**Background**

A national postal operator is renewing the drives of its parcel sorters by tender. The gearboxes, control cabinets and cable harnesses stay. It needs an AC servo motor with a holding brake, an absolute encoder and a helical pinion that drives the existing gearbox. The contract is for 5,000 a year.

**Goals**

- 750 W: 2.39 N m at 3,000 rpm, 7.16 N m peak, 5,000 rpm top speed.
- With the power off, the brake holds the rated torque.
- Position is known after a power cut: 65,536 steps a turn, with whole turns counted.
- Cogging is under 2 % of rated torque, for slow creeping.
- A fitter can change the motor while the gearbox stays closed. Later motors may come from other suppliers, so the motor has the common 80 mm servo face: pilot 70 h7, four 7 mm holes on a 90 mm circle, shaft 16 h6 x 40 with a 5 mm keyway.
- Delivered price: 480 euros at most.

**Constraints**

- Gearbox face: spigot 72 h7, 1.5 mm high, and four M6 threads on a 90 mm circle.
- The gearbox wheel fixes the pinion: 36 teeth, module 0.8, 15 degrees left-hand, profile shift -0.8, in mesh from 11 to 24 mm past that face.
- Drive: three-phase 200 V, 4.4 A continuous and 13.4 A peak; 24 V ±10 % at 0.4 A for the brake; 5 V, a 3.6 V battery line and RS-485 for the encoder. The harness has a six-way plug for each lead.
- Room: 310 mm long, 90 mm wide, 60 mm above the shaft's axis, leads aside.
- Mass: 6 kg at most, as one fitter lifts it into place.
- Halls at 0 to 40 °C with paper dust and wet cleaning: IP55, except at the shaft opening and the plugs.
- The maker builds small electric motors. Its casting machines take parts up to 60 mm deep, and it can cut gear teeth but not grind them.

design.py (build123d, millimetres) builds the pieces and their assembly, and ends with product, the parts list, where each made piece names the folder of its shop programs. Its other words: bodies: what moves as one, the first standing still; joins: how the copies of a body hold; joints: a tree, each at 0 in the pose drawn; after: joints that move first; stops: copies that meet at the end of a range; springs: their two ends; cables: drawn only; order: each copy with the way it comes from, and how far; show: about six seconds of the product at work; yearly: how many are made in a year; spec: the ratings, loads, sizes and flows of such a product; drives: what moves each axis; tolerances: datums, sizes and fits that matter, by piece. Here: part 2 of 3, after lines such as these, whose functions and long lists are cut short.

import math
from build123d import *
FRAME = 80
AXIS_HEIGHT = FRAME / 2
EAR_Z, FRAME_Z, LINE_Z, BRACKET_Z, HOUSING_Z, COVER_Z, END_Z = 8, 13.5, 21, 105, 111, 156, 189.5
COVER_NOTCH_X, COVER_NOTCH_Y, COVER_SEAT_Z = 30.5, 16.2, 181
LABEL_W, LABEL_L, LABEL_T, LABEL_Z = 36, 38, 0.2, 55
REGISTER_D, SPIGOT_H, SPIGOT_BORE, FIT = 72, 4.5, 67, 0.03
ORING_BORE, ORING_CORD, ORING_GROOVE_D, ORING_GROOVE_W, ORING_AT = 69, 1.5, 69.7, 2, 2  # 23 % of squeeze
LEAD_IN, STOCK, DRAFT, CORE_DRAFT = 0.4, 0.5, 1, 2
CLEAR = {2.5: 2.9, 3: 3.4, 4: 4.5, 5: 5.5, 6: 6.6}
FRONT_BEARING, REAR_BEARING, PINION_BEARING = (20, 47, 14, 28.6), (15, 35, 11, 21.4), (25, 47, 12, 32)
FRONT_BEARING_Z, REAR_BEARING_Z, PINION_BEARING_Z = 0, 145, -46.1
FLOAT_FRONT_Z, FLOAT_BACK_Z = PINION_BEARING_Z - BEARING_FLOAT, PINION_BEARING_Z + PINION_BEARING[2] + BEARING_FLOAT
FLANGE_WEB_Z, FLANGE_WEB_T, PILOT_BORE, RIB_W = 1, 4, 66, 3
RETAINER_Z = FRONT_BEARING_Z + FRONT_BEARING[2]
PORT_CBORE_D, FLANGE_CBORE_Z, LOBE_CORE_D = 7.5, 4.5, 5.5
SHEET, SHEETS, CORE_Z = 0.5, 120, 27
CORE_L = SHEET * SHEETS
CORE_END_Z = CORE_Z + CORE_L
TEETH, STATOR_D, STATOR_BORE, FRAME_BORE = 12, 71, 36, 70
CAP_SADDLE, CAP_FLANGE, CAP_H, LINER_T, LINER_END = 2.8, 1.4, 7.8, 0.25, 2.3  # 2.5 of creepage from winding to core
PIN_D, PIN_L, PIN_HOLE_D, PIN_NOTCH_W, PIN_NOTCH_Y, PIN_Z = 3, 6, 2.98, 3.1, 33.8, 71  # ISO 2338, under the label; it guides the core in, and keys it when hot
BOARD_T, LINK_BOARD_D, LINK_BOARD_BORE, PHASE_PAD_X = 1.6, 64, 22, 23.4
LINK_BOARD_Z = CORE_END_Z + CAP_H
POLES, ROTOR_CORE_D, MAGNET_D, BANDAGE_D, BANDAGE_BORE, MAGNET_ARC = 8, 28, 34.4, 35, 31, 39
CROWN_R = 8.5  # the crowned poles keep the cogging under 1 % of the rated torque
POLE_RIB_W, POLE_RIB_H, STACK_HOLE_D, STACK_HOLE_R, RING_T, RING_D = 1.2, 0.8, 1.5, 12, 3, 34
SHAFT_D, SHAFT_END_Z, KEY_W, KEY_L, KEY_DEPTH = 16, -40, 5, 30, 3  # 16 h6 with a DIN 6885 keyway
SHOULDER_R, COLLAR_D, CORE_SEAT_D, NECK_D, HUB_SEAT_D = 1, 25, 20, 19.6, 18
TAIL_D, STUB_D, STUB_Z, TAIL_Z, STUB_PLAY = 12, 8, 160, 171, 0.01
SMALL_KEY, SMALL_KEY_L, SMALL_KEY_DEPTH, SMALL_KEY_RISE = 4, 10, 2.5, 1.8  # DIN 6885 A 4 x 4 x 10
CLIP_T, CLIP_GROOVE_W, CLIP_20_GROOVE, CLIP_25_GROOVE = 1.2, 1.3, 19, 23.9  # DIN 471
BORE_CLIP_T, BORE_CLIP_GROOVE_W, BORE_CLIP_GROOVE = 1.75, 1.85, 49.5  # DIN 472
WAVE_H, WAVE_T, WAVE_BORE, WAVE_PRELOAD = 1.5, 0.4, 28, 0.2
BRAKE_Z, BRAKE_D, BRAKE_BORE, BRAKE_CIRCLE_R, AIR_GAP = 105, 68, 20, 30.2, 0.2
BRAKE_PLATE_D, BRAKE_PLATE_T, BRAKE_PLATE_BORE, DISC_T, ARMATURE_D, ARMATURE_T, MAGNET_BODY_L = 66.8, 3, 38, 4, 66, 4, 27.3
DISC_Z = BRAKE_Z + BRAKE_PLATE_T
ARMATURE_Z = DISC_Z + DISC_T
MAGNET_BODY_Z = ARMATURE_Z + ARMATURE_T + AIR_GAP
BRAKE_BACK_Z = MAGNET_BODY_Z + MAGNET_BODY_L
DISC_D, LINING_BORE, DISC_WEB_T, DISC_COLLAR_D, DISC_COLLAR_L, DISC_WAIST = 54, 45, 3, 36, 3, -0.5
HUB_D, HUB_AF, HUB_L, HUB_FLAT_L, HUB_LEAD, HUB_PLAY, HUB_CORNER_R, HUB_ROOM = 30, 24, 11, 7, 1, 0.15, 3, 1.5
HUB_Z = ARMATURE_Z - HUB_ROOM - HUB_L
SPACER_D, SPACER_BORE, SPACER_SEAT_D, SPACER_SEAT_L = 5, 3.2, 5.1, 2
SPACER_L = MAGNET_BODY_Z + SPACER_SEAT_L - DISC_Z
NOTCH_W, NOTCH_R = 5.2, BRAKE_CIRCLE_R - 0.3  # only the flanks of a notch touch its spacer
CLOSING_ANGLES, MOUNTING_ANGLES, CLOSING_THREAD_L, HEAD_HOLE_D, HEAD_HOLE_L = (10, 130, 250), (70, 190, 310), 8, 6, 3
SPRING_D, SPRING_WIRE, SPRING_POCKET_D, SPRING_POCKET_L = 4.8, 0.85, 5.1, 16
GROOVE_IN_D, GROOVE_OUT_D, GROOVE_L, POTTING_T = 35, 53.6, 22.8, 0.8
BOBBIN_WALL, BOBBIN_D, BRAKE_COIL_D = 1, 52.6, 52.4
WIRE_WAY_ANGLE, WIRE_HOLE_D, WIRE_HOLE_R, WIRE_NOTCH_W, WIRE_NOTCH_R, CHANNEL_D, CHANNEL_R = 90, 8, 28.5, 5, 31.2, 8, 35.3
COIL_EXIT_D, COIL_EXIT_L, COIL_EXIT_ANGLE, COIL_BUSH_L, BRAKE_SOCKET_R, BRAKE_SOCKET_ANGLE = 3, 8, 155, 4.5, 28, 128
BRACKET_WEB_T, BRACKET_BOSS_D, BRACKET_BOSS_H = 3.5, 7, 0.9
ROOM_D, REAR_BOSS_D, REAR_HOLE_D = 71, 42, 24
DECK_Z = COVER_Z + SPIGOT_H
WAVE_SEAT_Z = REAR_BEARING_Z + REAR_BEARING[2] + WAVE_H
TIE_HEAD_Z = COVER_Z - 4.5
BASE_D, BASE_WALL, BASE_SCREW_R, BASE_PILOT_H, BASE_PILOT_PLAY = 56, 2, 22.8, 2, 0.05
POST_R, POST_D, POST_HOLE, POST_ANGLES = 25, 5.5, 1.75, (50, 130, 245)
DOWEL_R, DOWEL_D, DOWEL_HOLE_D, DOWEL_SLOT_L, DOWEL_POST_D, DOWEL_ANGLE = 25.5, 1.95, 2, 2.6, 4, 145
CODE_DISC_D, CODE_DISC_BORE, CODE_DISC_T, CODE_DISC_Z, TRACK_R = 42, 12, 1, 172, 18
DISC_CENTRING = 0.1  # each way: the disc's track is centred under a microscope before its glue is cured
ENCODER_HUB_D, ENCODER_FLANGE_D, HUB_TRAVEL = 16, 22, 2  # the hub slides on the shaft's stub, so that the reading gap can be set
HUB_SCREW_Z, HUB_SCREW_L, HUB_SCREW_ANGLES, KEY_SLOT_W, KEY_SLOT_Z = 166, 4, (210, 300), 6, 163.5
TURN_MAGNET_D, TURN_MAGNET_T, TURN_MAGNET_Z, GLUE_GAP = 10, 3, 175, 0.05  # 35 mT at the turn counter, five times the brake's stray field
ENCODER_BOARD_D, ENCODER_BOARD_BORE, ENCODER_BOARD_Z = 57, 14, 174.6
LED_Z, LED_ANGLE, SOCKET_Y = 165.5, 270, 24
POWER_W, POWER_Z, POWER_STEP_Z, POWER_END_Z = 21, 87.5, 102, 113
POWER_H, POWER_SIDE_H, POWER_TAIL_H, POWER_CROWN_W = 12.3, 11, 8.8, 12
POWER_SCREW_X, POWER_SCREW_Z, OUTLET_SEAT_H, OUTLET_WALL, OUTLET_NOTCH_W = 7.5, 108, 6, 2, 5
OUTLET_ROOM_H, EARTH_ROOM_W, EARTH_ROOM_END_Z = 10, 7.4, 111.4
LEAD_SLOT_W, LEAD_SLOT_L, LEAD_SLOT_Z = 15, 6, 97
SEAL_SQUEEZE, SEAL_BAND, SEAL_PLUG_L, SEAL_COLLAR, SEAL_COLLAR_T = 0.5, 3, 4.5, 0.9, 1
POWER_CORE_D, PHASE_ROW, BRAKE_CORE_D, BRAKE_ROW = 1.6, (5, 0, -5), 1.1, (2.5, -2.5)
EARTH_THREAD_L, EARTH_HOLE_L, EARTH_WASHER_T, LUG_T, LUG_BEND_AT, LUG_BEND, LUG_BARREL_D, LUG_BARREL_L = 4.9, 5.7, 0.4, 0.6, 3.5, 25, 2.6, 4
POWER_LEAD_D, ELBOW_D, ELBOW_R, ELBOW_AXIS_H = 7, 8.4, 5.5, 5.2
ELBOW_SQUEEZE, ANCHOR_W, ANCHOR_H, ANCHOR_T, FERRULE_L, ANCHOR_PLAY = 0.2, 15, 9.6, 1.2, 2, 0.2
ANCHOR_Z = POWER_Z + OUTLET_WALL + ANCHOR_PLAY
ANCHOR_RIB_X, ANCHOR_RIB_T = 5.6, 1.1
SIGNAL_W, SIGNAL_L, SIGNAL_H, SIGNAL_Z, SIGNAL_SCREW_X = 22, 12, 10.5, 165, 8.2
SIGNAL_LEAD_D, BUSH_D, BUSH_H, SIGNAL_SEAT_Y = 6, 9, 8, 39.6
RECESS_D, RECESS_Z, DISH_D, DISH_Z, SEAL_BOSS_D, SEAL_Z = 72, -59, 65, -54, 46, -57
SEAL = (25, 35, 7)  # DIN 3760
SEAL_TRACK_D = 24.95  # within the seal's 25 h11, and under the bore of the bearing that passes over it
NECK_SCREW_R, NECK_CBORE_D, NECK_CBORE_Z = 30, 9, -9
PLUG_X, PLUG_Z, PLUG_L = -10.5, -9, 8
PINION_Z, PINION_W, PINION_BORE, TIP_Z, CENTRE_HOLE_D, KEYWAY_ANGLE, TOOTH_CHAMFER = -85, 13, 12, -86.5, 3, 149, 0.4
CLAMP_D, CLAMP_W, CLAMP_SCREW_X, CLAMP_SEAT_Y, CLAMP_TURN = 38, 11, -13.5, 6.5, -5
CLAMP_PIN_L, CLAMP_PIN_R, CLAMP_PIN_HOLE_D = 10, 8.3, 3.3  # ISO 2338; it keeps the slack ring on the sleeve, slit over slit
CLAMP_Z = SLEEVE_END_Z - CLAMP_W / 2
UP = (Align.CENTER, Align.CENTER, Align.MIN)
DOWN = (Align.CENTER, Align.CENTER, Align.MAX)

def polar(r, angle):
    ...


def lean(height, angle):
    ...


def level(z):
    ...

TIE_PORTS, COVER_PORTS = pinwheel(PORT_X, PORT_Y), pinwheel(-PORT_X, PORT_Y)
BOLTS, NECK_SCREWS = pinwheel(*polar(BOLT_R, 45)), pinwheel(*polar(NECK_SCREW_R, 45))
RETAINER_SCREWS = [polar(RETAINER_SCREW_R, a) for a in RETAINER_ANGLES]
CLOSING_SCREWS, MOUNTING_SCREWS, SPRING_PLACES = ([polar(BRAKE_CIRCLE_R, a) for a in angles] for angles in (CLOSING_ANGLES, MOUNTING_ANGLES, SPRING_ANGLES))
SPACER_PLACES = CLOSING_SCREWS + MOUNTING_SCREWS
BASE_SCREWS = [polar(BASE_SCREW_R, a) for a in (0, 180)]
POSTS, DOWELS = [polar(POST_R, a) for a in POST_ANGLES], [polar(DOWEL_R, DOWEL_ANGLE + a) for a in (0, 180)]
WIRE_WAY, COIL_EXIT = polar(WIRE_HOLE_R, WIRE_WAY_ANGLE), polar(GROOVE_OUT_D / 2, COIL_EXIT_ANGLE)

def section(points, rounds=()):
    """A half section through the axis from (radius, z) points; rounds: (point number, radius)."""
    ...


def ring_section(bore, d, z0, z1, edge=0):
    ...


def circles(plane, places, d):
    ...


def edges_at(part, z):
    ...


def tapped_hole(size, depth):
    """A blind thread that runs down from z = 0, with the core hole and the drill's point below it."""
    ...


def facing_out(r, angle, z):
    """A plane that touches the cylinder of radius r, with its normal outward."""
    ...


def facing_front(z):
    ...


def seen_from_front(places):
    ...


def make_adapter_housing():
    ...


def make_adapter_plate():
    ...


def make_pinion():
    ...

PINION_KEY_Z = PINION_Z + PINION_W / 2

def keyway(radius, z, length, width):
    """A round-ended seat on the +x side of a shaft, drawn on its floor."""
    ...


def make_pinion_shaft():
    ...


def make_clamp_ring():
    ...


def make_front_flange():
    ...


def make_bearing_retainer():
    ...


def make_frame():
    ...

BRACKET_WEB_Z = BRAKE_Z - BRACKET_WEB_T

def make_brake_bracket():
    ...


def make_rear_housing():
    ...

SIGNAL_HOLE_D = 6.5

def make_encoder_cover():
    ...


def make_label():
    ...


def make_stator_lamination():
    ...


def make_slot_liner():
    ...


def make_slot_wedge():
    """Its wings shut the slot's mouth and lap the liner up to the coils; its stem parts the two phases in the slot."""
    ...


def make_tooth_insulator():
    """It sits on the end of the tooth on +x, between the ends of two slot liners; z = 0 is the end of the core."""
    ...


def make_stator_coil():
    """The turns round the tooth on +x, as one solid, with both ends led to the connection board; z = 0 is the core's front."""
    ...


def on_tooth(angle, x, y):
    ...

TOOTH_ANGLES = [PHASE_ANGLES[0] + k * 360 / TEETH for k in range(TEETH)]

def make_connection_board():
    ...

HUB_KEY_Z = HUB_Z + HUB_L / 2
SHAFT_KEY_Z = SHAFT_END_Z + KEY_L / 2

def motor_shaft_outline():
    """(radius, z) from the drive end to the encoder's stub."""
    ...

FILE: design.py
def make_motor_shaft():
    centre = CENTRE_HOLE_D / 2
    cone = centre / math.tan(math.radians(30))
    with BuildPart() as part:
        revolve(section([(0, SHAFT_END_Z + cone), (centre, SHAFT_END_Z), *motor_shaft_outline(), (centre, TAIL_Z), (0, TAIL_Z - cone)], [(4, SHOULDER_R)]), Axis.Z)
        revolve(ring_section(CLIP_20_GROOVE, COLLAR_D, FRONT_BEARING_Z - CLIP_GROOVE_W, FRONT_BEARING_Z), Axis.Z, mode=Mode.SUBTRACT)
        # The drive key is left out under the clamp sleeve.
        extrude(keyway(SHAFT_D / 2 - KEY_DEPTH, SHAFT_KEY_Z - KEY_W / 2, KEY_L + KEY_W, KEY_W), KEY_W, mode=Mode.SUBTRACT)
        extrude(keyway(HUB_SEAT_D / 2 - SMALL_KEY_DEPTH, HUB_KEY_Z, SMALL_KEY_L, SMALL_KEY), SMALL_KEY, mode=Mode.SUBTRACT)
    return part.part


def make_rotor_lamination():
    """The sheets are stacked on two pins and bonded, so that their ribs line up as seats for the magnets."""
    with BuildPart() as part:
        with BuildSketch():
            Circle(ROTOR_CORE_D / 2)
            with PolarLocations(ROTOR_CORE_D / 2, POLES, 180 / POLES):
                RectangleRounded(2 * POLE_RIB_H, POLE_RIB_W, 0.3)
            Circle(CORE_SEAT_D / 2, mode=Mode.SUBTRACT)
            with PolarLocations(STACK_HOLE_R, 2):
                Circle(STACK_HOLE_D / 2, mode=Mode.SUBTRACT)
        extrude(amount=SHEET)
    return part.part


def magnet_outline():
    with BuildSketch() as sketch:
        with Locations((MAGNET_D / 2 - CROWN_R, 0)):
            Circle(CROWN_R)
        Polygon((0, 0), polar(MAGNET_D, -MAGNET_ARC / 2), polar(MAGNET_D, MAGNET_ARC / 2), align=None, mode=Mode.INTERSECT)
        Circle(ROTOR_CORE_D / 2, mode=Mode.SUBTRACT)
    return sketch.sketch


def make_rotor_magnet():
    with BuildPart() as part:
        extrude(magnet_outline(), CORE_L)
    return part.part


def make_rotor_bandage():
    """Its resin fills the valleys between the crowns."""
    magnet = magnet_outline()
    with BuildPart() as part:
        with BuildSketch():
            Circle(BANDAGE_D / 2)
            Circle(BANDAGE_BORE / 2, mode=Mode.SUBTRACT)
            with PolarLocations(0, POLES):
                add(magnet, mode=Mode.SUBTRACT)
        extrude(amount=CORE_L)
    return part.part


def make_ring(bore, d, length, edge=0):
    with BuildPart() as part:
        revolve(ring_section(bore, d, 0, length, edge), Axis.Z)
    return part.part


def make_balance_ring():
    with BuildPart() as part:
        revolve(ring_section(CORE_SEAT_D, RING_D, 0, RING_T, LEAD_IN), Axis.Z)
    return part.part


# ======================================================================== brake
def notches(angles, radius, width):
    """Round-ended notches from the rim in to a centre at radius."""
    with BuildSketch() as sketch:
        for a in angles:
            with Locations(polar(radius + 5, a)):
                SlotCenterToCenter(10, width, rotation=a)
    return sketch.sketch


def make_brake_plate():
    with BuildPart() as part:
        with BuildSketch():
            Circle(BRAKE_PLATE_D / 2)
            Circle(BRAKE_PLATE_BORE / 2, mode=Mode.SUBTRACT)
            add(notches([WIRE_WAY_ANGLE], WIRE_NOTCH_R, WIRE_NOTCH_W), mode=Mode.SUBTRACT)
            with Locations(*SPACER_PLACES):
                Circle(CLEAR[3] / 2, mode=Mode.SUBTRACT)
        extrude(amount=BRAKE_PLATE_T)
    return part.part


def make_brake_armature():
    with BuildPart() as part:
        with BuildSketch():
            Circle(ARMATURE_D / 2)
            Circle(BRAKE_BORE / 2, mode=Mode.SUBTRACT)
            add(notches([*CLOSING_ANGLES, *MOUNTING_ANGLES, WIRE_WAY_ANGLE], NOTCH_R, NOTCH_W), mode=Mode.SUBTRACT)
        extrude(amount=ARMATURE_T)
    return part.part


def make_friction_disc():
    """Its collar reaches forward through the brake plate to the hub, which so stays clear of the armature."""
    step, collar = (DISC_T - DISC_WEB_T) / 2, DISC_COLLAR_D / 2
    with BuildPart() as part:
        half = [(LINING_BORE / 2 - step, step), (LINING_BORE / 2, 0), (DISC_D / 2 - 0.1, 0)]
        revolve(section([(0, -DISC_COLLAR_L), (collar - 0.1, -DISC_COLLAR_L), (collar, step), *half, (DISC_D / 2, DISC_T / 2), *[(r, DISC_T - z) for r, z in half[::-1]], (0, DISC_T - step)], [(2, 0.5)]), Axis.Z)
        with BuildSketch(level(DISC_WAIST)) as hole:
            RectangleRounded(HUB_AF + HUB_PLAY, HUB_AF + HUB_PLAY, HUB_CORNER_R)
        extrude(hole.sketch, 2 * DISC_T, taper=-DRAFT, mode=Mode.SUBTRACT)
        extrude(hole.sketch, -DISC_T, taper=-DRAFT, mode=Mode.SUBTRACT)
        chamfer(part.faces().sort_by(Axis.Z)[0].inner_wires()[0].edges(), LEAD_IN)
    return part.part


def make_brake_hub():
    a, b = HUB_SEAT_D / 2, HUB_D / 2
    with BuildPart() as part:
        revolve(section([(a + 0.3, 0), (b, 0), (b, HUB_L - HUB_LEAD), (b - HUB_LEAD, HUB_L), (a, HUB_L), (a, 0.3)]), Axis.Z)
        with BuildSketch(level(HUB_L)):
            Circle(HUB_D)
            Rectangle(HUB_AF, HUB_AF, rotation=45, mode=Mode.SUBTRACT)
        extrude(amount=-HUB_FLAT_L, mode=Mode.SUBTRACT)
        Box(a + SMALL_KEY_RISE, SMALL_KEY, HUB_L, align=(Align.MIN, Align.CENTER, Align.MIN), mode=Mode.SUBTRACT)
    return part.part


def make_brake_spacer():
    with BuildPart() as part:
        revolve(ring_section(SPACER_BORE, SPACER_D, 0, SPACER_L), Axis.Z)
    return part.part


def make_brake_spring():
    with BuildPart() as part:
        revolve(ring_section(SPRING_D - 2 * SPRING_WIRE, SPRING_D, 0, SPRING_POCKET_L + AIR_GAP), Axis.Z)
    return part.part


def make_magnet_body():
    """z = 0 is the pole face."""
    with BuildPart() as part:
        revolve(ring_section(BRAKE_BORE, BRAKE_D, 0, MAGNET_BODY_L, LEAD_IN), Axis.Z)
        revolve(ring_section(GROOVE_IN_D, GROOVE_OUT_D, 0, GROOVE_L), Axis.Z, mode=Mode.SUBTRACT)
        extrude(circles(level(0), SPRING_PLACES, SPRING_POCKET_D), SPRING_POCKET_L, mode=Mode.SUBTRACT)
        extrude(circles(level(0), SPACER_PLACES, SPACER_SEAT_D), SPACER_SEAT_L, mode=Mode.SUBTRACT)
        with Locations(facing_front(SPACER_SEAT_L)), Locations(*seen_from_front(CLOSING_SCREWS)):
            add(tapped_hole(3, CLOSING_THREAD_L), mode=Mode.SUBTRACT)
        with Locations(level(MAGNET_BODY_L)), Locations(*MOUNTING_SCREWS):
            CounterBoreHole(CLEAR[3] / 2, HEAD_HOLE_D / 2, HEAD_HOLE_L)
        extrude(circles(level(MAGNET_BODY_L), [COIL_EXIT], COIL_EXIT_D), -COIL_EXIT_L, mode=Mode.SUBTRACT)
        extrude(circles(level(0), [polar(CHANNEL_R, WIRE_WAY_ANGLE)], CHANNEL_D), MAGNET_BODY_L, mode=Mode.SUBTRACT)
    return part.part


BOBBIN_L, BOBBIN_CORE_D = GROOVE_L - POTTING_T, GROOVE_IN_D + 0.3 + 2 * BOBBIN_WALL


def winding_room(d):
    """Between the bobbin's flanges, which thin toward their rims."""
    a, b = BOBBIN_CORE_D / 2, d / 2
    rim = BOBBIN_WALL + 0.2 - lean(b - a, 1.5)
    return [(a, BOBBIN_WALL + 0.2), (b, rim), (b, BOBBIN_L - rim), (a, BOBBIN_L - BOBBIN_WALL - 0.2)]


def make_brake_bobbin():
    a, b, c, d = winding_room(BOBBIN_D)
    bore = BOBBIN_CORE_D / 2 - BOBBIN_WALL
    with BuildPart() as part:
        revolve(section([(bore + 0.1, 0), (BOBBIN_D / 2, 0), b, a, d, c, (BOBBIN_D / 2, BOBBIN_L), (bore + 0.1, BOBBIN_L), (bore - 0.05, BOBBIN_L / 2)]), Axis.Z)
    return part.part


def make_brake_coil():
    with BuildPart() as part:
        revolve(section(winding_room(BRAKE_COIL_D)), Axis.Z)
    return part.part


# ======================================================================== encoder
ENCODER_HUB_Z, ENCODER_HUB_FLOOR_Z, ENCODER_HUB_END_Z = STUB_Z + HUB_TRAVEL, TAIL_Z + HUB_TRAVEL, TURN_MAGNET_Z + TURN_MAGNET_T
MAGNET_POCKET_D = TURN_MAGNET_D + 2 * GLUE_GAP


def encoder_hub_outline():
    a, b, c = ENCODER_HUB_D / 2, ENCODER_FLANGE_D / 2, CODE_DISC_BORE / 2 - DISC_CENTRING
    return [(a, ENCODER_HUB_Z), (a, CODE_DISC_Z - 2), (b, CODE_DISC_Z - 2), (b, CODE_DISC_Z), (c, CODE_DISC_Z), (c, ENCODER_HUB_END_Z - 0.3), (c - 0.3, ENCODER_HUB_END_Z)]


def make_encoder_hub():
    r, pocket = STUB_D / 2, MAGNET_POCKET_D / 2
    with BuildPart() as part:
        revolve(section([(0, ENCODER_HUB_FLOOR_Z), (r, ENCODER_HUB_FLOOR_Z), (r, ENCODER_HUB_Z + LEAD_IN), (r + LEAD_IN, ENCODER_HUB_Z), *encoder_hub_outline(),
                         (pocket, ENCODER_HUB_END_Z), (pocket, TURN_MAGNET_Z), (0, TURN_MAGNET_Z)]), Axis.Z)
        for a in HUB_SCREW_ANGLES:
            extrude(circles(facing_out(0, a, HUB_SCREW_Z), [(0, 0)], 3), ENCODER_HUB_D, mode=Mode.SUBTRACT)
    return part.part


def make_turn_magnet():
    with BuildPart() as part:
        Cylinder(TURN_MAGNET_D / 2, TURN_MAGNET_T, align=UP)
    return part.part


LED_AT, LED_TUBE_D, LED_SEAT_D, LED_SLOT_W = polar(TRACK_R, LED_ANGLE), 8, 5.5, 3.2


def make_encoder_base():
    r, floor, height = BASE_D / 2, DECK_Z + BASE_WALL, ENCODER_BOARD_Z - DECK_Z
    pilot = (REAR_HOLE_D - BASE_PILOT_PLAY) / 2
    with BuildPart() as part:
        revolve(section([(pilot - 1.5, DECK_Z - BASE_PILOT_H), (pilot - LEAD_IN, DECK_Z - BASE_PILOT_H), (pilot, DECK_Z - BASE_PILOT_H + LEAD_IN), (pilot, DECK_Z), (r, DECK_Z),
                         (r - lean(height, DRAFT), ENCODER_BOARD_Z), (r - BASE_WALL + lean(height, DRAFT), ENCODER_BOARD_Z), (r - BASE_WALL, floor), (pilot - 1.4, floor)]), Axis.Z)
        extrude(circles(level(floor), POSTS, POST_D), ENCODER_BOARD_Z - floor, taper=DRAFT)
        extrude(circles(level(ENCODER_BOARD_Z), POSTS, POST_HOLE + 0.05), -7, taper=0.6, mode=Mode.SUBTRACT)
        extrude(circles(level(floor), DOWELS, DOWEL_POST_D), ENCODER_BOARD_Z - floor, taper=DRAFT)
        extrude(circles(level(ENCODER_BOARD_Z), DOWELS, DOWEL_D), BOARD_T + LEAD_IN)
        chamfer(edges_at(part, ENCODER_BOARD_Z + BOARD_T + LEAD_IN), LEAD_IN)
        # A feeler gauge and the key for the hub's screws go in through these slots.
        with BuildSketch(level(KEY_SLOT_Z)):
            for a in HUB_SCREW_ANGLES:
                with Locations(polar(r, a)):
                    Rectangle(3 * BASE_WALL, KEY_SLOT_W, rotation=a)
        extrude(amount=height, taper=-DRAFT, mode=Mode.SUBTRACT)
        extrude(circles(level(floor), [LED_AT], LED_TUBE_D), LED_Z + 3 - floor, taper=DRAFT)
        extrude(circles(level(LED_Z), [LED_AT], LED_SEAT_D), 3, taper=-DRAFT, mode=Mode.SUBTRACT)
        with BuildSketch(level(DECK_Z)):
            with Locations(polar(TRACK_R + 2.2, LED_ANGLE)):
                Rectangle(6, LED_SLOT_W - 0.1, rotation=LED_ANGLE)
        extrude(amount=LED_Z + 3 - DECK_Z, taper=-DRAFT, mode=Mode.SUBTRACT)
        extrude(circles(level(DECK_Z), BASE_SCREWS, CLEAR[3]), BASE_WALL, taper=-DRAFT, mode=Mode.SUBTRACT)
    return part.part


POST_CLEAR_D, LED_PAD_HOLE = 2.4, 0.8
LED_PADS = [on_tooth(LED_ANGLE, POST_R - 1, y) for y in (-1.27, 1.27)]


def make_encoder_board():
    with BuildPart() as part:
        with BuildSketch():
            Circle(ENCODER_BOARD_D / 2)
            Circle(ENCODER_BOARD_BORE / 2, mode=Mode.SUBTRACT)
            with Locations(*POSTS):
                Circle(POST_CLEAR_D / 2, mode=Mode.SUBTRACT)
            with Locations(DOWELS[0]):
                Circle(DOWEL_HOLE_D / 2, mode=Mode.SUBTRACT)
            with Locations(DOWELS[1]):
                SlotOverall(DOWEL_SLOT_L, DOWEL_HOLE_D, rotation=DOWEL_ANGLE, mode=Mode.SUBTRACT)
            with Locations(*LED_PADS):
                Circle(LED_PAD_HOLE / 2, mode=Mode.SUBTRACT)
        extrude(amount=BOARD_T)
    return part.part


# ======================================================================== outlets: z up from the motor's top, y along the motor
def screw_notches(x, y):
    with BuildSketch(level(OUTLET_SEAT_H)) as sketch:
        with Locations((x + 5, y), (-x - 5, y)):
            SlotCenterToCenter(10, OUTLET_NOTCH_W)
    return sketch.sketch


def power_outline():
    with BuildSketch() as sketch:
        with Locations((0, (POWER_Z + POWER_END_Z) / 2)):
            RectangleRounded(POWER_W, POWER_END_Z - POWER_Z, 1)
    return sketch.sketch


def elbow_seat(y, width):
    """A round-topped notch, open to the motor."""
    with BuildSketch(Plane.XZ.offset(-y)) as sketch:
        with Locations((0, ELBOW_AXIS_H)):
            Circle(width / 2)
        Polygon((-width / 2 - 0.3, 0), (width / 2 + 0.3, 0), (width / 2, ELBOW_AXIS_H), (-width / 2, ELBOW_AXIS_H), align=None)
    return sketch.sketch


POWER_SCREWS = [(POWER_SCREW_X, POWER_SCREW_Z), (-POWER_SCREW_X, POWER_SCREW_Z)]


def make_power_outlet():
    with BuildPart() as part:
        extrude(power_outline(), POWER_H, taper=DRAFT)
        with BuildSketch(Plane.XZ.offset(-POWER_END_Z)):
            Polygon((POWER_CROWN_W / 2, POWER_H), (POWER_W / 2, POWER_SIDE_H), (POWER_W / 2, POWER_H), align=None)
            mirror(about=Plane.YZ)
        extrude(amount=POWER_END_Z - POWER_Z, mode=Mode.SUBTRACT)
        with BuildSketch(Plane.YZ):
            Polygon((POWER_STEP_Z - 1, POWER_H), (POWER_STEP_Z + 2, POWER_TAIL_H), (POWER_END_Z, POWER_TAIL_H), (POWER_END_Z, POWER_H), align=None)
        extrude(amount=POWER_W, both=True, mode=Mode.SUBTRACT)
        extrude(screw_notches(*POWER_SCREWS[0]), POWER_H, taper=-DRAFT, mode=Mode.SUBTRACT)
        with BuildSketch():
            with Locations((0, POWER_Z + OUTLET_WALL)):
                RectangleRounded(POWER_W - 2 * OUTLET_WALL, POWER_STEP_Z - POWER_Z - OUTLET_WALL - 1, 1, align=(Align.CENTER, Align.MIN))
        extrude(amount=OUTLET_ROOM_H, taper=DRAFT, mode=Mode.SUBTRACT)
        with BuildSketch():
            with Locations((0, EARTH_ROOM_END_Z)):
                RectangleRounded(EARTH_ROOM_W, EARTH_ROOM_END_Z - LEAD_SLOT_Z, 1, align=(Align.CENTER, Align.MAX))
        extrude(amount=POWER_TAIL_H - OUTLET_WALL, taper=DRAFT, mode=Mode.SUBTRACT)
        # The lead's anchor plate lies between the front wall and these two ribs.
        with BuildSketch():
            with Locations((ANCHOR_RIB_X, ANCHOR_Z + ANCHOR_T + ANCHOR_PLAY)):
                Rectangle(POWER_W / 2 - 1 - ANCHOR_RIB_X, ANCHOR_RIB_T, align=Align.MIN)
            mirror(about=Plane.YZ)
        extrude(amount=OUTLET_ROOM_H, taper=-DRAFT)
        extrude(elbow_seat(POWER_Z + OUTLET_WALL + 1, ELBOW_D), OUTLET_WALL + 2, mode=Mode.SUBTRACT)
        extrude(circles(level(0), POWER_SCREWS, CLEAR[2.5] + 0.1), OUTLET_SEAT_H, taper=0.6, mode=Mode.SUBTRACT)
    return part.part


def lead_slot(z, inset=0.0):
    with BuildSketch(level(z)) as sketch:
        with Locations((0, LEAD_SLOT_Z)):
            SlotOverall(LEAD_SLOT_W - 2 * inset, LEAD_SLOT_L - 2 * inset)
    return sketch.sketch


def make_lead_seal():
    """A rubber plug that the frame's slot squeezes on the phase and brake cores; z = 0 is under its collar."""
    with BuildPart() as part:
        extrude(lead_slot(0, -SEAL_COLLAR), SEAL_COLLAR_T)
        extrude(lead_slot(0, -SEAL_SQUEEZE), -SEAL_BAND, taper=DRAFT)
        extrude(part.faces().sort_by(Axis.Z)[0], SEAL_PLUG_L - SEAL_BAND, taper=25)
        for row, d in ((PHASE_ROW, POWER_CORE_D), (BRAKE_ROW, BRAKE_CORE_D)):
            extrude(circles(level(SEAL_COLLAR_T), [(x, LEAD_SLOT_Z) for x in row], d), -SEAL_COLLAR_T - SEAL_PLUG_L, mode=Mode.SUBTRACT)
    return part.part


def make_power_elbow():
    """A right-angle rubber sleeve that keeps the lead's bend still; the outlet squeezes its neck."""
    with BuildPart() as part:
        extrude(elbow_seat(ANCHOR_Z, ELBOW_D + 2 * ELBOW_SQUEEZE), ANCHOR_Z - POWER_Z)
        bend = Axis((0, POWER_Z, ELBOW_AXIS_H + ELBOW_R), (-1, 0, 0))
        revolve(circles(Plane.XZ.offset(-POWER_Z), [(0, ELBOW_AXIS_H)], ELBOW_D - 0.2), bend, 90)
        revolve(circles(Plane.XZ.offset(-POWER_Z), [(0, ELBOW_AXIS_H)], POWER_LEAD_D), bend, 90, mode=Mode.SUBTRACT)
        extrude(circles(Plane.XZ.offset(-POWER_Z), [(0, ELBOW_AXIS_H)], POWER_LEAD_D), -5, mode=Mode.SUBTRACT)
    return part.part


def make_lead_anchor():
    """A ferrule with a plate, crimped on the lead's jacket: the outlet takes pull, push and twist from it."""
    front = Plane.XZ.offset(-ANCHOR_Z)
    with BuildPart() as part:
        with BuildSketch(front):
            RectangleRounded(ANCHOR_W, ANCHOR_H, 0.5, align=(Align.CENTER, Align.MIN))
        extrude(amount=-ANCHOR_T)
        extrude(circles(front, [(0, ELBOW_AXIS_H)], ELBOW_D), -ANCHOR_T - FERRULE_L)
        extrude(circles(front, [(0, ELBOW_AXIS_H)], POWER_LEAD_D - 0.2), -ANCHOR_T - FERRULE_L, mode=Mode.SUBTRACT)
    return part.part


SIGNAL_SCREWS = [(SIGNAL_SCREW_X, 0), (-SIGNAL_SCREW_X, 0)]


def make_encoder_outlet():
    with BuildPart() as part:
        with BuildSketch():
            RectangleRounded(SIGNAL_W, SIGNAL_L, 2)
        extrude(amount=SIGNAL_H, taper=DRAFT)
        extrude(screw_notches(*SIGNAL_SCREWS[0]), SIGNAL_H, taper=-DRAFT, mode=Mode.SUBTRACT)
        revolve(section([(0, 0), (BUSH_D / 2 + 0.1, 0), (BUSH_D / 2 - 0.1, BUSH_H - 1.5), (SIGNAL_HOLE_D / 2, BUSH_H), (SIGNAL_HOLE_D / 2 - 0.05, SIGNAL_H), (0, SIGNAL_H)]), Axis.Z, mode=Mode.SUBTRACT)
        extrude(circles(level(0), SIGNAL_SCREWS, CLEAR[2.5] + 0.1), OUTLET_SEAT_H, taper=0.6, mode=Mode.SUBTRACT)
    return part.part


def make_lead_bush():
    """A cone-ended rubber bush that the outlet squeezes on the lead and on the cover."""
    with BuildPart() as part:
        revolve(section([(SIGNAL_LEAD_D / 2, 0), (BUSH_D / 2, 0), (BUSH_D / 2 + 0.15, BUSH_H - 1.2), (SIGNAL_HOLE_D / 2, BUSH_H + 0.6), (SIGNAL_LEAD_D / 2, BUSH_H + 0.6)]), Axis.Z)
    return part.part


def make_grommet(hole_d, length, wall):
    """z = 0 is under its collar."""
    r = hole_d / 2
    with BuildPart() as part:
        revolve(section([(r - wall, -0.8), (r + 0.3, -0.8), (r + 0.3, 0), (r + 0.1, 0), (r, length), (r - wall, length)]), Axis.Z)
    return part.part


# ======================================================================== standard parts
def hex_socket(z, across):
    with BuildSketch(level(z)) as sketch:
        RegularPolygon(across / 2, 6, major_radius=False)
    return sketch.sketch


def make_cap_screw(size, length):
    head, key = {2.5: (4.5, 2), 3: (5.5, 2.5), 4: (7, 3), 5: (8.5, 4), 6: (10, 5)}[size]
    r, edge = size / 2, size / 10
    with BuildPart() as part:
        revolve(section([(0, -length), (r - edge, -length), (r, edge - length), (r, 0), (head / 2, 0), (head / 2, size - edge), (head / 2 - edge, size), (0, size)]), Axis.Z)
        extrude(hex_socket(size, key), -0.55 * size, mode=Mode.SUBTRACT)
    return part.part


def make_set_screw(size, length):
    edge, socket = {3: (0.36, 1.56), 10: (0.6, 3.1)}[size]
    with BuildPart() as part:
        revolve(section([(0, -length), (size / 2 - edge, -length), (size / 2, edge - length), (size / 2, 0), (0, 0)]), Axis.Z)
        extrude(hex_socket(0, size / 2), -socket, mode=Mode.SUBTRACT)
    return part.part


def make_tapping_screw():
    with BuildPart() as part:
        revolve(section([(0, -6.5), (0.2, -6.5), (1.1, -4.7), (1.1, 0), (2.1, 0), (2.1, 1), (1.4, 1.8), (0, 1.8)]), Axis.Z)
        with Locations(level(1.8)):
            Box(2.2, 0.5, 1, align=DOWN, mode=Mode.SUBTRACT)
            Box(0.5, 2.2, 1, align=DOWN, mode=Mode.SUBTRACT)
    return part.part


def ball_track(bearing, play=0):
    """The ring that the balls sweep."""
    bore, d, width, _ = bearing
    with BuildSketch(Plane.XZ) as sketch:
        with Locations(((bore + d) / 4, width / 2)):
            Circle(0.15 * (d - bore) + play)
    return sketch.sketch


def make_inner_ring(bearing):
    bore, _, width, land = bearing
    with BuildPart() as part:
        revolve(section([(bore / 2 + 0.3, 0), (land / 2, 0), (land / 2, width), (bore / 2 + 0.3, width), (bore / 2, width - 0.3), (bore / 2, 0.3)]), Axis.Z)
        revolve(ball_track(bearing, 0.02), Axis.Z, mode=Mode.SUBTRACT)
    return part.part


def make_outer_ring(bearing):
    """With its seals, and its balls as the ring that they sweep"""
    _, d, width, land = bearing
    a, b, c = land / 2 + 0.05, d / 2 - (d - land) / 6, d / 2
    with BuildPart() as part:
        revolve(section([(a, 0.3), (b, 0.3), (b, 0), (c - 0.3, 0), (c, 0.3), (c, width - 0.3), (c - 0.3, width), (b, width), (b, width - 0.3), (a, width - 0.3)]), Axis.Z)
        revolve(ball_track(bearing), Axis.Z)
    return part.part

def make_circlip(groove, rim, thickness):
    """DIN 471 if the rim lies outside the groove, DIN 472 if inside."""
    way = 1 if rim > groove else -1
    eye = groove / 2 + way * 2
    with BuildPart() as part:
        with BuildSketch():
            Circle(max(groove, rim) / 2)
            Circle(min(groove, rim) / 2, mode=Mode.SUBTRACT)
            eyes = [polar(eye + way * 0.2 + min(way, 0) * 1.4, a * math.degrees(3 / eye)) for a in (-1, 1)]
            with Locations(*eyes):
                Circle(2)
                Circle(1, mode=Mode.SUBTRACT)
            Rectangle(FRAME, 1.6, align=(Align.MIN, Align.CENTER), mode=Mode.SUBTRACT)
        extrude(amount=thickness)
    return part.part


def make_wave_washer():
    rise = WAVE_H + WAVE_PRELOAD - WAVE_T
    rims = [Edge.make_spline([(*polar(d / 2, a), rise / 2 * (1 - math.cos(math.radians(3 * a)))) for a in range(0, 360, 15)], periodic=True) for d in (WAVE_BORE, REAR_BEARING[1] - 0.5)]
    with BuildPart() as part:
        add(Solid.extrude(Face.make_surface_from_curves(*rims), (0, 0, WAVE_T)))
    return part.part


def make_lip_seal():
    a, b, w = SEAL_TRACK_D / 2, SEAL[1] / 2 + 0.1, SEAL[2]  # its rubber jacket is 0.2 over the bore
    with BuildPart() as part:
        revolve(section([(b, 0), (b, w), (a + 0.4, w), (a + 0.4, w - 1.2), (a + 0.9, w - 2), (a, 2.2), (a, 1.8), (a + 0.8, 0.8), (a + 2, 0.8), (a + 2, w - 1.6), (b - 1.4, w - 1.6), (b - 1.4, 0)]), Axis.Z)
    return part.part


def make_o_ring():
    with BuildPart() as part:
        Torus((ORING_GROOVE_D + REGISTER_D) / 4, ORING_CORD / 2)
    return part.part


def make_pin(length):
    with BuildPart() as part:
        revolve(section([(0, 0), (PIN_D / 2 - 0.3, 0), (PIN_D / 2, 0.3), (PIN_D / 2, length - 0.3), (PIN_D / 2 - 0.3, length), (0, length)]), Axis.Z)
    return part.part


def make_key():
    with BuildPart() as part:
        extrude(keyway(0, 0, SMALL_KEY_L, SMALL_KEY), SMALL_KEY)
    return part.part


def make_led():
    """A TO-46 can with a glass lens that makes its beam parallel."""
    with BuildPart() as part:
        revolve(section([(0, 0), (2.7, 0), (2.7, 0.3), (2.35, 0.3), (2.35, 3.8), (2, 3.8), (2, 5.5), (0, 5.5)], [(6, 1.6)]), Axis.Z)
        with GridLocations(0, 2.54, 1, 2):
            Cylinder(0.225, 4, align=DOWN)
    return part.part


LUG_BENT = Plane(origin=(LUG_BEND_AT, 0, 0), x_dir=(0, 1, 0), z_dir=(math.cos(math.radians(LUG_BEND)), 0, math.sin(math.radians(LUG_BEND))))


def make_earth_lug():
    with BuildPart() as part:
        with BuildSketch():
            Circle(2.75)
            Rectangle(LUG_BEND_AT, LUG_BARREL_D, align=(Align.MIN, Align.CENTER))
            Circle(3.2 / 2, mode=Mode.SUBTRACT)
        extrude(amount=LUG_T)
        with BuildSketch(LUG_BENT):
            Rectangle(LUG_BARREL_D, LUG_T, align=(Align.CENTER, Align.MIN))
        extrude(amount=1)
        extrude(circles(LUG_BENT.offset(0.5), [(0, LUG_BARREL_D / 2 + 0.1)], LUG_BARREL_D), LUG_BARREL_L)
    return part.part


SOCKET_L, SOCKET_H, CONTACT_PITCH, CONTACT_H = 4.1, 4.3, 1.25, 2.1  # JST GH
LATCH_W, LATCH_T, CATCH_H = 3, 0.5, 0.4


def plug_width(ways):
    return (ways + 1) * CONTACT_PITCH


def make_socket(ways):
    with BuildPart() as part:
        Box(plug_width(ways) + 2, SOCKET_L, SOCKET_H, align=UP)
        with Locations((0, 0.8, 0.6)):
            Box(plug_width(ways), SOCKET_L, 3, align=UP, mode=Mode.SUBTRACT)
        with BuildSketch(Plane.YZ):
            Polygon((-0.5, SOCKET_H), (0.7, SOCKET_H), (-0.2, SOCKET_H + CATCH_H), (-0.5, SOCKET_H + CATCH_H), align=None)
        extrude(amount=LATCH_W / 2, both=True)
    return part.part


def make_plug(ways):
    with BuildPart() as part:
        with Locations((0, 0.8 - SOCKET_L / 2, 0.6)):
            Box(plug_width(ways), 5.2, 3, align=(Align.CENTER, Align.MIN, Align.MIN))
        under, top = SOCKET_H + CATCH_H + 0.05, SOCKET_H + CATCH_H + 0.05 + LATCH_T
        with BuildSketch(Plane.YZ):
            Polygon((3.2, 3), (3.9, 3), (3.9, top), (-1.6, top), (-1.6, under), (-0.9, SOCKET_H), (-0.55, SOCKET_H), (-0.55, under), (3.2, under), align=None)
        extrude(amount=LATCH_W / 2, both=True)
    return part.part


POWER_PLUG_H, SIGNAL_PLUG_H = 14, 11


def make_power_plug():
    """Universal MATE-N-LOK, 6 ways at 6.35; the lead enters at y = 0."""
    with BuildPart() as part:
        Box(20.3, 15, POWER_PLUG_H, align=(Align.CENTER, Align.MIN, Align.CENTER))
        with BuildSketch(Plane.XZ.offset(-15)):
            with GridLocations(6.35, 6.35, 3, 2):
                Circle(2.7)
                Circle(1.8, mode=Mode.SUBTRACT)
        extrude(amount=-12)
        with BuildSketch():
            Polygon((10, 9), (12.5, 9), (13.5, 2), (14.7, 2), (13.7, 10), (13.7, 19), (14.7, 19), (12.5, 23), (12.5, 12), (10, 12), align=None)
            mirror(about=Plane.YZ)
        extrude(amount=2.5, both=True)
    return part.part


def make_encoder_plug():
    """IEEE 1394 style socket housing, 6 ways; the lead enters at y = 0."""
    with BuildPart() as part:
        with BuildSketch():
            Polygon((-5, 0), (5, 0), (6, 10), (9.4, 13), (9.4, 34), (-9.4, 34), (-9.4, 13), (-6, 10), align=None)
        extrude(amount=SIGNAL_PLUG_H / 2, both=True)
        with BuildSketch(Plane.XZ.offset(-34)) as shell:
            Rectangle(12, 6.2)
            chamfer(shell.vertices().group_by(Axis.X)[0], 2)
            Rectangle(8, 3, mode=Mode.SUBTRACT)
        extrude(amount=-7)
    return part.part


# ======================================================================== assembly
MOTOR = Plane(origin=(0, 0, AXIS_HEIGHT), x_dir=(-1, 0, 0), z_dir=(0, 1, 0)).location
POWER_PLUG_AT, SIGNAL_PLUG_AT, PLUG_TURN = (-126, 200, POWER_PLUG_H / 2), (-8, 240, SIGNAL_PLUG_H / 2), 180  # at the ends of 300 mm leads


def on_axis(z=0, turn=0, x=0, y=0):
    return MOTOR * Location((x, y, z), (0, 0, turn))


def from_front(z, x=0, y=0, turn=0):
    """For a piece whose own z points to the pinion."""
    return on_axis(z, turn, x, y) * Rot(180, 0, 0)


def on_top(height, x=0, z=0):
    return Location((x, z, AXIS_HEIGHT + height))


def at(x, y, z):
    """A point in the motor's own frame, as a point of the product."""
    return [-x, z, AXIS_HEIGHT + y]


def way(x, y, z):
    return [-x, z, y]


ENCODER_TOP_Z = ENCODER_BOARD_Z + BOARD_T
ORING_STATIONS = [FRAME_Z + ORING_AT, BRACKET_Z - ORING_AT, HOUSING_Z + ORING_AT, COVER_Z + ORING_AT]
SHAFT_TURN = CLAMP_TURN  # the motor's keyway lies opposite the slit
BRAKE_SOCKET, BRAKE_SOCKET_TURN = polar(BRAKE_SOCKET_R, BRAKE_SOCKET_ANGLE), BRAKE_SOCKET_ANGLE - 180  # its mouth faces the channel in the rim

if __name__ == "__main__":
    stator_lamination, rotor_lamination = make_stator_lamination(), make_rotor_lamination()
    insulator, liner, wedge, coil, magnet = make_tooth_insulator(), make_slot_liner(), make_slot_wedge(), make_stator_coil(), make_rotor_magnet()
    balance_ring, spacer, spring, key, o_ring = make_balance_ring(), make_brake_spacer(), make_brake_spring(), make_key(), make_o_ring()
    m3x5, m3x8, m3x16, m3x20, m3x40 = (make_cap_screw(3, length) for length in (5, 8, 16, 20, 40))
    m4x16, m4x35, m4x55 = (make_cap_screw(4, length) for length in (16, 35, 55))
    m2_5x10, m5x18, m6x20 = make_cap_screw(2.5, 10), make_cap_screw(5, 18), make_cap_screw(6, 20)
    tapping_screw, hub_screw = make_tapping_screw(), make_set_screw(3, HUB_SCREW_L)
    assembly = Compound(children=[
        on_axis() * make_frame(),  # Frame-1
        on_axis() * make_front_flange(),  # Front flange-1
        on_axis() * make_brake_bracket(),  # Brake bracket-1
        on_axis() * make_rear_housing(),  # Rear housing-1
        on_axis() * make_encoder_cover(),  # Encoder cover-1
        on_top(AXIS_HEIGHT, 0, LABEL_Z) * make_label(),  # Label-1
        *[on_axis(z) * o_ring for z in ORING_STATIONS],  # Housing O-ring
        *[from_front(FLANGE_CBORE_Z, *p) * m4x16 for p in TIE_PORTS],  # Flange screw
        *[on_axis(TIE_HEAD_Z, 0, *p) * m4x55 for p in TIE_PORTS],  # Tie screw
        *[on_axis(COVER_SEAT_Z, 0, *p) * m4x35 for p in COVER_PORTS],  # Cover screw
        *[on_axis(CORE_Z + k * SHEET) * stator_lamination for k in range(SHEETS)],  # Stator lamination
        on_top(AXIS_HEIGHT - PIN_L, 0, PIN_Z) * make_pin(PIN_L),  # Stator pin-1
        *[on_axis(CORE_Z - LINER_END, a + 180 / TEETH) * liner for a in TOOTH_ANGLES],  # Slot liner
        *[on_axis(CORE_Z - LINER_END, a + 180 / TEETH) * wedge for a in TOOTH_ANGLES],  # Slot wedge
        *[from_front(CORE_Z, turn=a) * insulator for a in TOOTH_ANGLES],  # Tooth insulator
        *[on_axis(CORE_END_Z, a) * insulator for a in TOOTH_ANGLES],  # Tooth insulator
        *[on_axis(CORE_Z, a) * coil for a in TOOTH_ANGLES],  # Stator coil
        on_axis(LINK_BOARD_Z) * make_connection_board(),  # Connection board-1
        on_axis(0, SHAFT_TURN) * make_motor_shaft(),  # Motor shaft-1
        *[on_axis(CORE_Z + k * SHEET) * rotor_lamination for k in range(SHEETS)],  # Rotor lamination
        *[on_axis(CORE_Z, k * 360 / POLES) * magnet for k in range(POLES)],  # Rotor magnet
        on_axis(CORE_Z) * make_rotor_bandage(),  # Rotor bandage-1
        *[on_axis(z) * balance_ring for z in (CORE_Z - RING_T, CORE_END_Z)],  # Balance ring
        on_axis(FRONT_BEARING_Z) * make_inner_ring(FRONT_BEARING),  # Front bearing inner ring-1
        on_axis(FRONT_BEARING_Z) * make_outer_ring(FRONT_BEARING),  # Front bearing outer ring-1
        on_axis(FRONT_BEARING_Z - CLIP_T) * make_circlip(CLIP_20_GROOVE, 24.2, CLIP_T),  # Rotor circlip-1
        on_axis(RETAINER_Z) * make_bearing_retainer(),  # Bearing retainer-1
        *[from_front(FLANGE_WEB_Z, *p) * m3x16 for p in RETAINER_SCREWS],  # Retainer screw, thread lock
        on_axis(REAR_BEARING_Z) * make_inner_ring(REAR_BEARING),  # Rear bearing inner ring-1
        on_axis(REAR_BEARING_Z) * make_outer_ring(REAR_BEARING),  # Rear bearing outer ring-1
        on_axis(WAVE_SEAT_Z - WAVE_H - WAVE_PRELOAD / 2) * make_wave_washer(),  # Wave washer-1
        on_axis(HUB_Z, SHAFT_TURN) * make_brake_hub(),  # Brake hub-1
        on_axis(HUB_KEY_Z, SHAFT_TURN) * Pos(HUB_SEAT_D / 2 - SMALL_KEY_DEPTH, 0) * key,  # Key-1
        on_axis(BRAKE_Z) * make_brake_plate(),  # Brake plate-1
        on_axis(DISC_Z, SHAFT_TURN + 45) * make_friction_disc(),  # Friction disc-1
        on_axis(ARMATURE_Z) * make_brake_armature(),  # Brake armature-1
        *[on_axis(DISC_Z, 0, *p) * spacer for p in SPACER_PLACES],  # Brake spacer
        *[on_axis(MAGNET_BODY_Z - AIR_GAP, 0, *p) * spring for p in SPRING_PLACES],  # Brake spring
        on_axis(MAGNET_BODY_Z) * make_magnet_body(),  # Brake magnet body-1
        on_axis(MAGNET_BODY_Z + POTTING_T) * make_brake_bobbin(),  # Brake bobbin-1
        on_axis(MAGNET_BODY_Z + POTTING_T) * make_brake_coil(),  # Brake coil-1
        on_axis(MAGNET_BODY_Z + 0.2) * make_ring(GROOVE_IN_D, GROOVE_OUT_D, POTTING_T - 0.2),  # Brake potting-1
        *[from_front(BRAKE_Z, *p) * m3x20 for p in CLOSING_SCREWS],  # Brake closing screw, thread lock
        *[on_axis(BRAKE_BACK_Z - HEAD_HOLE_L, 0, *p) * m3x40 for p in MOUNTING_SCREWS],  # Brake screw, thread lock
        on_axis(BRAKE_BACK_Z, BRAKE_SOCKET_TURN, *BRAKE_SOCKET) * make_socket(2),  # Brake socket-1
        on_axis(BRAKE_BACK_Z, BRAKE_SOCKET_TURN, *BRAKE_SOCKET) * make_plug(2),  # Brake plug-1
        on_axis(BRACKET_WEB_Z, 0, *WIRE_WAY) * make_grommet(WIRE_HOLE_D, BRACKET_WEB_T - 0.2, 1),  # Brake lead bush-1
        from_front(BRAKE_BACK_Z, *COIL_EXIT) * make_grommet(COIL_EXIT_D, COIL_BUSH_L, 0.6),  # Coil lead bush-1
        on_top(AXIS_HEIGHT, 0, POWER_SCREW_Z) * make_ring(3.2, 6, EARTH_WASHER_T),  # Earth washer-1
        on_top(AXIS_HEIGHT + EARTH_WASHER_T, 0, POWER_SCREW_Z) * Rot(0, 0, -90) * make_earth_lug(),  # Earth lug-1
        on_top(AXIS_HEIGHT + EARTH_WASHER_T + LUG_T, 0, POWER_SCREW_Z) * m3x5,  # Earth screw-1
        on_axis() * make_encoder_base(),  # Encoder base-1
        *[on_axis(DECK_Z + BASE_WALL, 0, *p) * m3x8 for p in BASE_SCREWS],  # Base screw, thread lock
        on_axis(LED_Z, LED_ANGLE, *LED_AT) * make_led(),  # Encoder LED-1
        on_axis() * make_encoder_hub(),  # Encoder hub-1
        on_axis(CODE_DISC_Z) * make_ring(CODE_DISC_BORE, CODE_DISC_D, CODE_DISC_T),  # Code disc-1
        on_axis(TURN_MAGNET_Z) * make_turn_magnet(),  # Turn counter magnet-1
        *[MOTOR * facing_out((STUB_D - STUB_PLAY) / 2 + HUB_SCREW_L, a, HUB_SCREW_Z).location * hub_screw for a in HUB_SCREW_ANGLES],  # Hub screw, thread lock
        on_axis(ENCODER_BOARD_Z) * make_encoder_board(),  # Encoder board-1
        *[on_axis(ENCODER_TOP_Z, 0, *p) * tapping_screw for p in POSTS],  # Board screw
        on_axis(ENCODER_TOP_Z, 0, 0, SOCKET_Y) * make_socket(6),  # Board socket-1
        on_axis(ENCODER_TOP_Z, 0, 0, SOCKET_Y) * make_plug(6),  # Board plug-1
        on_top(AXIS_HEIGHT) * make_lead_seal(),  # Lead seal-1
        on_top(AXIS_HEIGHT) * make_power_outlet(),  # Power outlet-1
        on_top(AXIS_HEIGHT) * make_power_elbow(),  # Power lead elbow-1
        on_top(AXIS_HEIGHT) * make_lead_anchor(),  # Power lead anchor-1
        on_top(SIGNAL_SEAT_Y, 0, SIGNAL_Z) * make_encoder_outlet(),  # Encoder outlet-1
        on_top(SIGNAL_SEAT_Y, 0, SIGNAL_Z) * make_lead_bush(),  # Encoder lead bush-1
        *[on_top(AXIS_HEIGHT + OUTLET_SEAT_H, x, z) * m2_5x10 for x, z in POWER_SCREWS],  # Outlet screw, thread lock
        *[on_top(SIGNAL_SEAT_Y + OUTLET_SEAT_H, x, SIGNAL_Z) * m2_5x10 for x, _ in SIGNAL_SCREWS],  # Outlet screw, thread lock
        Location(POWER_PLUG_AT, (0, 0, PLUG_TURN)) * make_power_plug(),  # Power plug-1
        Location(SIGNAL_PLUG_AT, (0, 0, PLUG_TURN)) * make_encoder_plug(),  # Encoder plug-1
        on_axis() * make_adapter_plate(),  # Adapter plate-1
        on_axis() * make_adapter_housing(),  # Adapter housing-1
        *[on_axis(NECK_CBORE_Z, 0, *p) * m5x18 for p in NECK_SCREWS],  # Neck screw
        *[on_axis(EAR_Z, 0, *p) * m6x20 for p in BOLTS],  # Motor screw
        on_top(AXIS_HEIGHT, -PLUG_X, PLUG_Z) * make_set_screw(10, PLUG_L),  # Access plug, thread lock-1
        on_axis(0, KEYWAY_ANGLE) * make_pinion_shaft(),  # Pinion shaft-1
        on_axis(PINION_Z, KEYWAY_ANGLE) * make_pinion(),  # Pinion-1
        on_axis(PINION_KEY_Z, KEYWAY_ANGLE) * Pos(PINION_BORE / 2 - SMALL_KEY_DEPTH, 0) * key,  # Key-2
        on_axis(PINION_BEARING_Z) * make_inner_ring(PINION_BEARING),  # Pinion bearing inner ring-1
        on_axis(PINION_BEARING_Z) * make_outer_ring(PINION_BEARING),  # Pinion bearing outer ring-1
        on_axis(PINION_BEARING_Z - CLIP_T) * make_circlip(CLIP_25_GROOVE, 29.9, CLIP_T),  # Pinion shaft circlip-1
        on_axis(FLOAT_BACK_Z) * make_circlip(BORE_CLIP_GROOVE, 41.5, BORE_CLIP_T),  # Bore circlip-1
        on_axis(SEAL_Z) * make_lip_seal(),  # Shaft seal-1
        on_axis(CLAMP_Z, CLAMP_TURN) * make_clamp_ring(),  # Clamp ring-1
        MOTOR * facing_out(CLAMP_PIN_R, CLAMP_TURN, CLAMP_Z).location * make_pin(CLAMP_PIN_L),  # Clamp pin-1
        on_axis(CLAMP_Z, CLAMP_TURN) * Location((CLAMP_SCREW_X, CLAMP_SEAT_Y, 0), (-90, 0, 0)) * m5x18,  # Clamp screw, thread lock-1
    ])


# ======================================================================== product
def copies(name, count, first=1):
    return [f"{name}-{k}" for k in range(first, first + count)]


def made(folder, material, finish):
    return {"folder": folder, "material": material, "finish": finish}


def bought(name, material, finish, grams, **more):
    return {"bought": name, "material": material, "finish": finish, "grams": grams, **more}


def screw(name, finish="blackened steel"):
    return {"bought": name, "finish": finish}


def ball_bearing(size):
    """Sealed and greased for life; C3, as its tight seat and the warm shaft take up a normal bearing's clearance."""
    return {"bought": f"BEARING {size}-2RZ C3, with grease for 150 C", "material": "steel", "finish": "steel"}


FRONT, REAR, ABOVE = [0, -1, 0], [0, 1, 0], [0, 0, 1]


def put(names, side=None, travel=0, **more):
    names = [names] if isinstance(names, str) else list(names)
    return {"put": names, **({"from": side, "travel": travel} if side else {}), **more}


def wire(d, colour, *stops):
    """A core from (point, direction) pairs in the motor's own frame."""
    return {"d": d, "finish": colour, "through": [["frame", at(*p), way(*v)] for p, v in stops]}


def fit_bore(d, z, size="H7", position=0.03):
    return {"at": [d / 2, 0, z], "size": size, "position": position, "ra": 1.6}


def fit_spigot(d, z, fit=FIT, position=0.03):
    """From the bore's own size to fit under it, which is h7 at 70 and 72 and h6 at 48; drawn at its lower limit."""
    return {"at": [(d - fit) / 2, 0, z], "size": [0, fit], "position": position, "ra": 1.6}


def sealed_spigot(face_z, way):
    """A housing's spigot and the floor of its O-ring groove."""
    return fit_spigot(REGISTER_D, face_z + way * 3.5), {"at": [ORING_GROOVE_D / 2, 0, face_z + way * ORING_AT], "size": "h9", "ra": 1.6}


def station(x, y, z, band=0.05):
    """A face that places something along the shaft."""
    return {"at": [x, y, z], "place": band}


def ground(d, z, size="js5"):
    """A ground seat, taken clear of keyway and slit."""
    return {"at": [0, -d / 2, z], "size": size, "position": 0.015, "ra": 0.8}


def thickness(r, t, band):
    return {"general": "ISO 2768-mK", "datums": [[r, 0, 0]], "features": [{"at": [r, 0, t], "place": band}]}


def held(face, register, *features):
    return {"general": "ISO 2768-mK", "datums": [list(face), register["at"]], "features": [register, *features]}


IN_LINE = 0.025
PAINT = "#36363a paint"
STATOR_SHEETS, ROTOR_SHEETS = copies("Stator lamination", SHEETS), copies("Rotor lamination", SHEETS)
COILS, MAGNETS, LINERS, WEDGES = copies("Stator coil", TEETH), copies("Rotor magnet", POLES), copies("Slot liner", TEETH), copies("Slot wedge", TEETH)
SPRINGS, HUB_SCREWS = copies("Brake spring", len(SPRING_PLACES)), copies("Hub screw, thread lock", len(HUB_SCREW_ANGLES))
FRONT_CAPS, REAR_CAPS = copies("Tooth insulator", TEETH), copies("Tooth insulator", TEETH, TEETH + 1)
ELBOW_Y, JACKET_END_Z = AXIS_HEIGHT + ELBOW_AXIS_H, ANCHOR_Z + ANCHOR_T + FERRULE_L + 1  # the jacket stands out past its ferrule
LINK_TOP_Z = LINK_BOARD_Z + BOARD_T
PLUG_TAIL = 6 - SOCKET_L / 2
PLUG_TAIL_Y, PLUG_AXIS_Z = SOCKET_Y + PLUG_TAIL, ENCODER_TOP_Z + CONTACT_H


def through_seal(x, rise):
    """From the end of the lead's jacket, down through its own hole in the lead seal."""
    down = (0, -1, 0)
    return ((0.35 * x, ELBOW_Y + rise, JACKET_END_Z), (0, 0, 1)), ((x, AXIS_HEIGHT + SEAL_COLLAR_T, LEAD_SLOT_Z), down), ((x, AXIS_HEIGHT - SEAL_PLUG_L, LEAD_SLOT_Z), down)


def phase_wire(x, pad, colour):
    sweep = 0.08 * (pad[0] - x)
    return wire(POWER_CORE_D, colour, *through_seal(x, -0.5), ((x + 0.35 * (pad[0] - x), 29, LINK_TOP_Z + 2.4), (sweep, -1, 0.1)), ((*pad, LINK_TOP_Z), (sweep, -0.7, -0.7)))


def earth_wire():
    """It has slack, so that it is the last core to come taut."""
    mouth = LUG_BENT.from_local_coords((0, LUG_BARREL_D / 2 + 0.1, LUG_BARREL_L + 0.5))
    back, rise = polar(1, -LUG_BEND)
    return wire(POWER_CORE_D, "green rubber", ((0, ELBOW_Y + 1.9, JACKET_END_Z), (0, 0, 1)), ((1, ELBOW_Y + 1.7, LEAD_SLOT_Z), (0, -0.4, 1)),
                ((0, AXIS_HEIGHT + EARTH_WASHER_T + mouth.Z, POWER_SCREW_Z - mouth.X), (0, rise, back)))


def at_brake_socket(side, y, height):
    """A point on a contact of the brake's socket, and the way in through its mouth."""
    dx, dy = on_tooth(BRAKE_SOCKET_TURN, side * CONTACT_PITCH / 2, y)
    return (BRAKE_SOCKET[0] + dx, BRAKE_SOCKET[1] + dy, BRAKE_BACK_Z + height), (*polar(1, BRAKE_SOCKET_TURN - 90), 0)


def brake_wire(x):
    """Through the bracket's bush, along the open notches and channel in the brake's rim, and to the plug on its back."""
    side, back = math.copysign(1, x), (0, 0, 1)
    lane, low, high = side * 0.7, WIRE_HOLE_R + 2, CHANNEL_R - 3
    return wire(BRAKE_CORE_D, "black rubber", *through_seal(x, 1), ((lane, low, BRACKET_WEB_Z), back), ((lane, low, DISC_Z), back), ((lane, high, MAGNET_BODY_Z), back),
                ((lane, high, BRAKE_BACK_Z), back), ((-5, high - 2 - lane, BRAKE_BACK_Z + 4), (-1, -0.4, 0)), at_brake_socket(side, PLUG_TAIL, CONTACT_H))


def coil_wire(side):
    """From the back of the brake's socket, through the bush that keeps the potting in, and past the bobbin's flange to the winding."""
    down, hole_r = (0, 0, -1), GROOVE_OUT_D / 2
    stop = lambda r, depth: ((*on_tooth(COIL_EXIT_ANGLE, r, side * 0.45), BRAKE_BACK_Z - depth), down)
    return wire(0.8, "black rubber", at_brake_socket(side, -SOCKET_L / 2, CONTACT_H + 1), stop(hole_r, -0.5), stop(hole_r, COIL_BUSH_L + BOBBIN_WALL), stop(BRAKE_COIL_D / 2, COIL_EXIT_L))
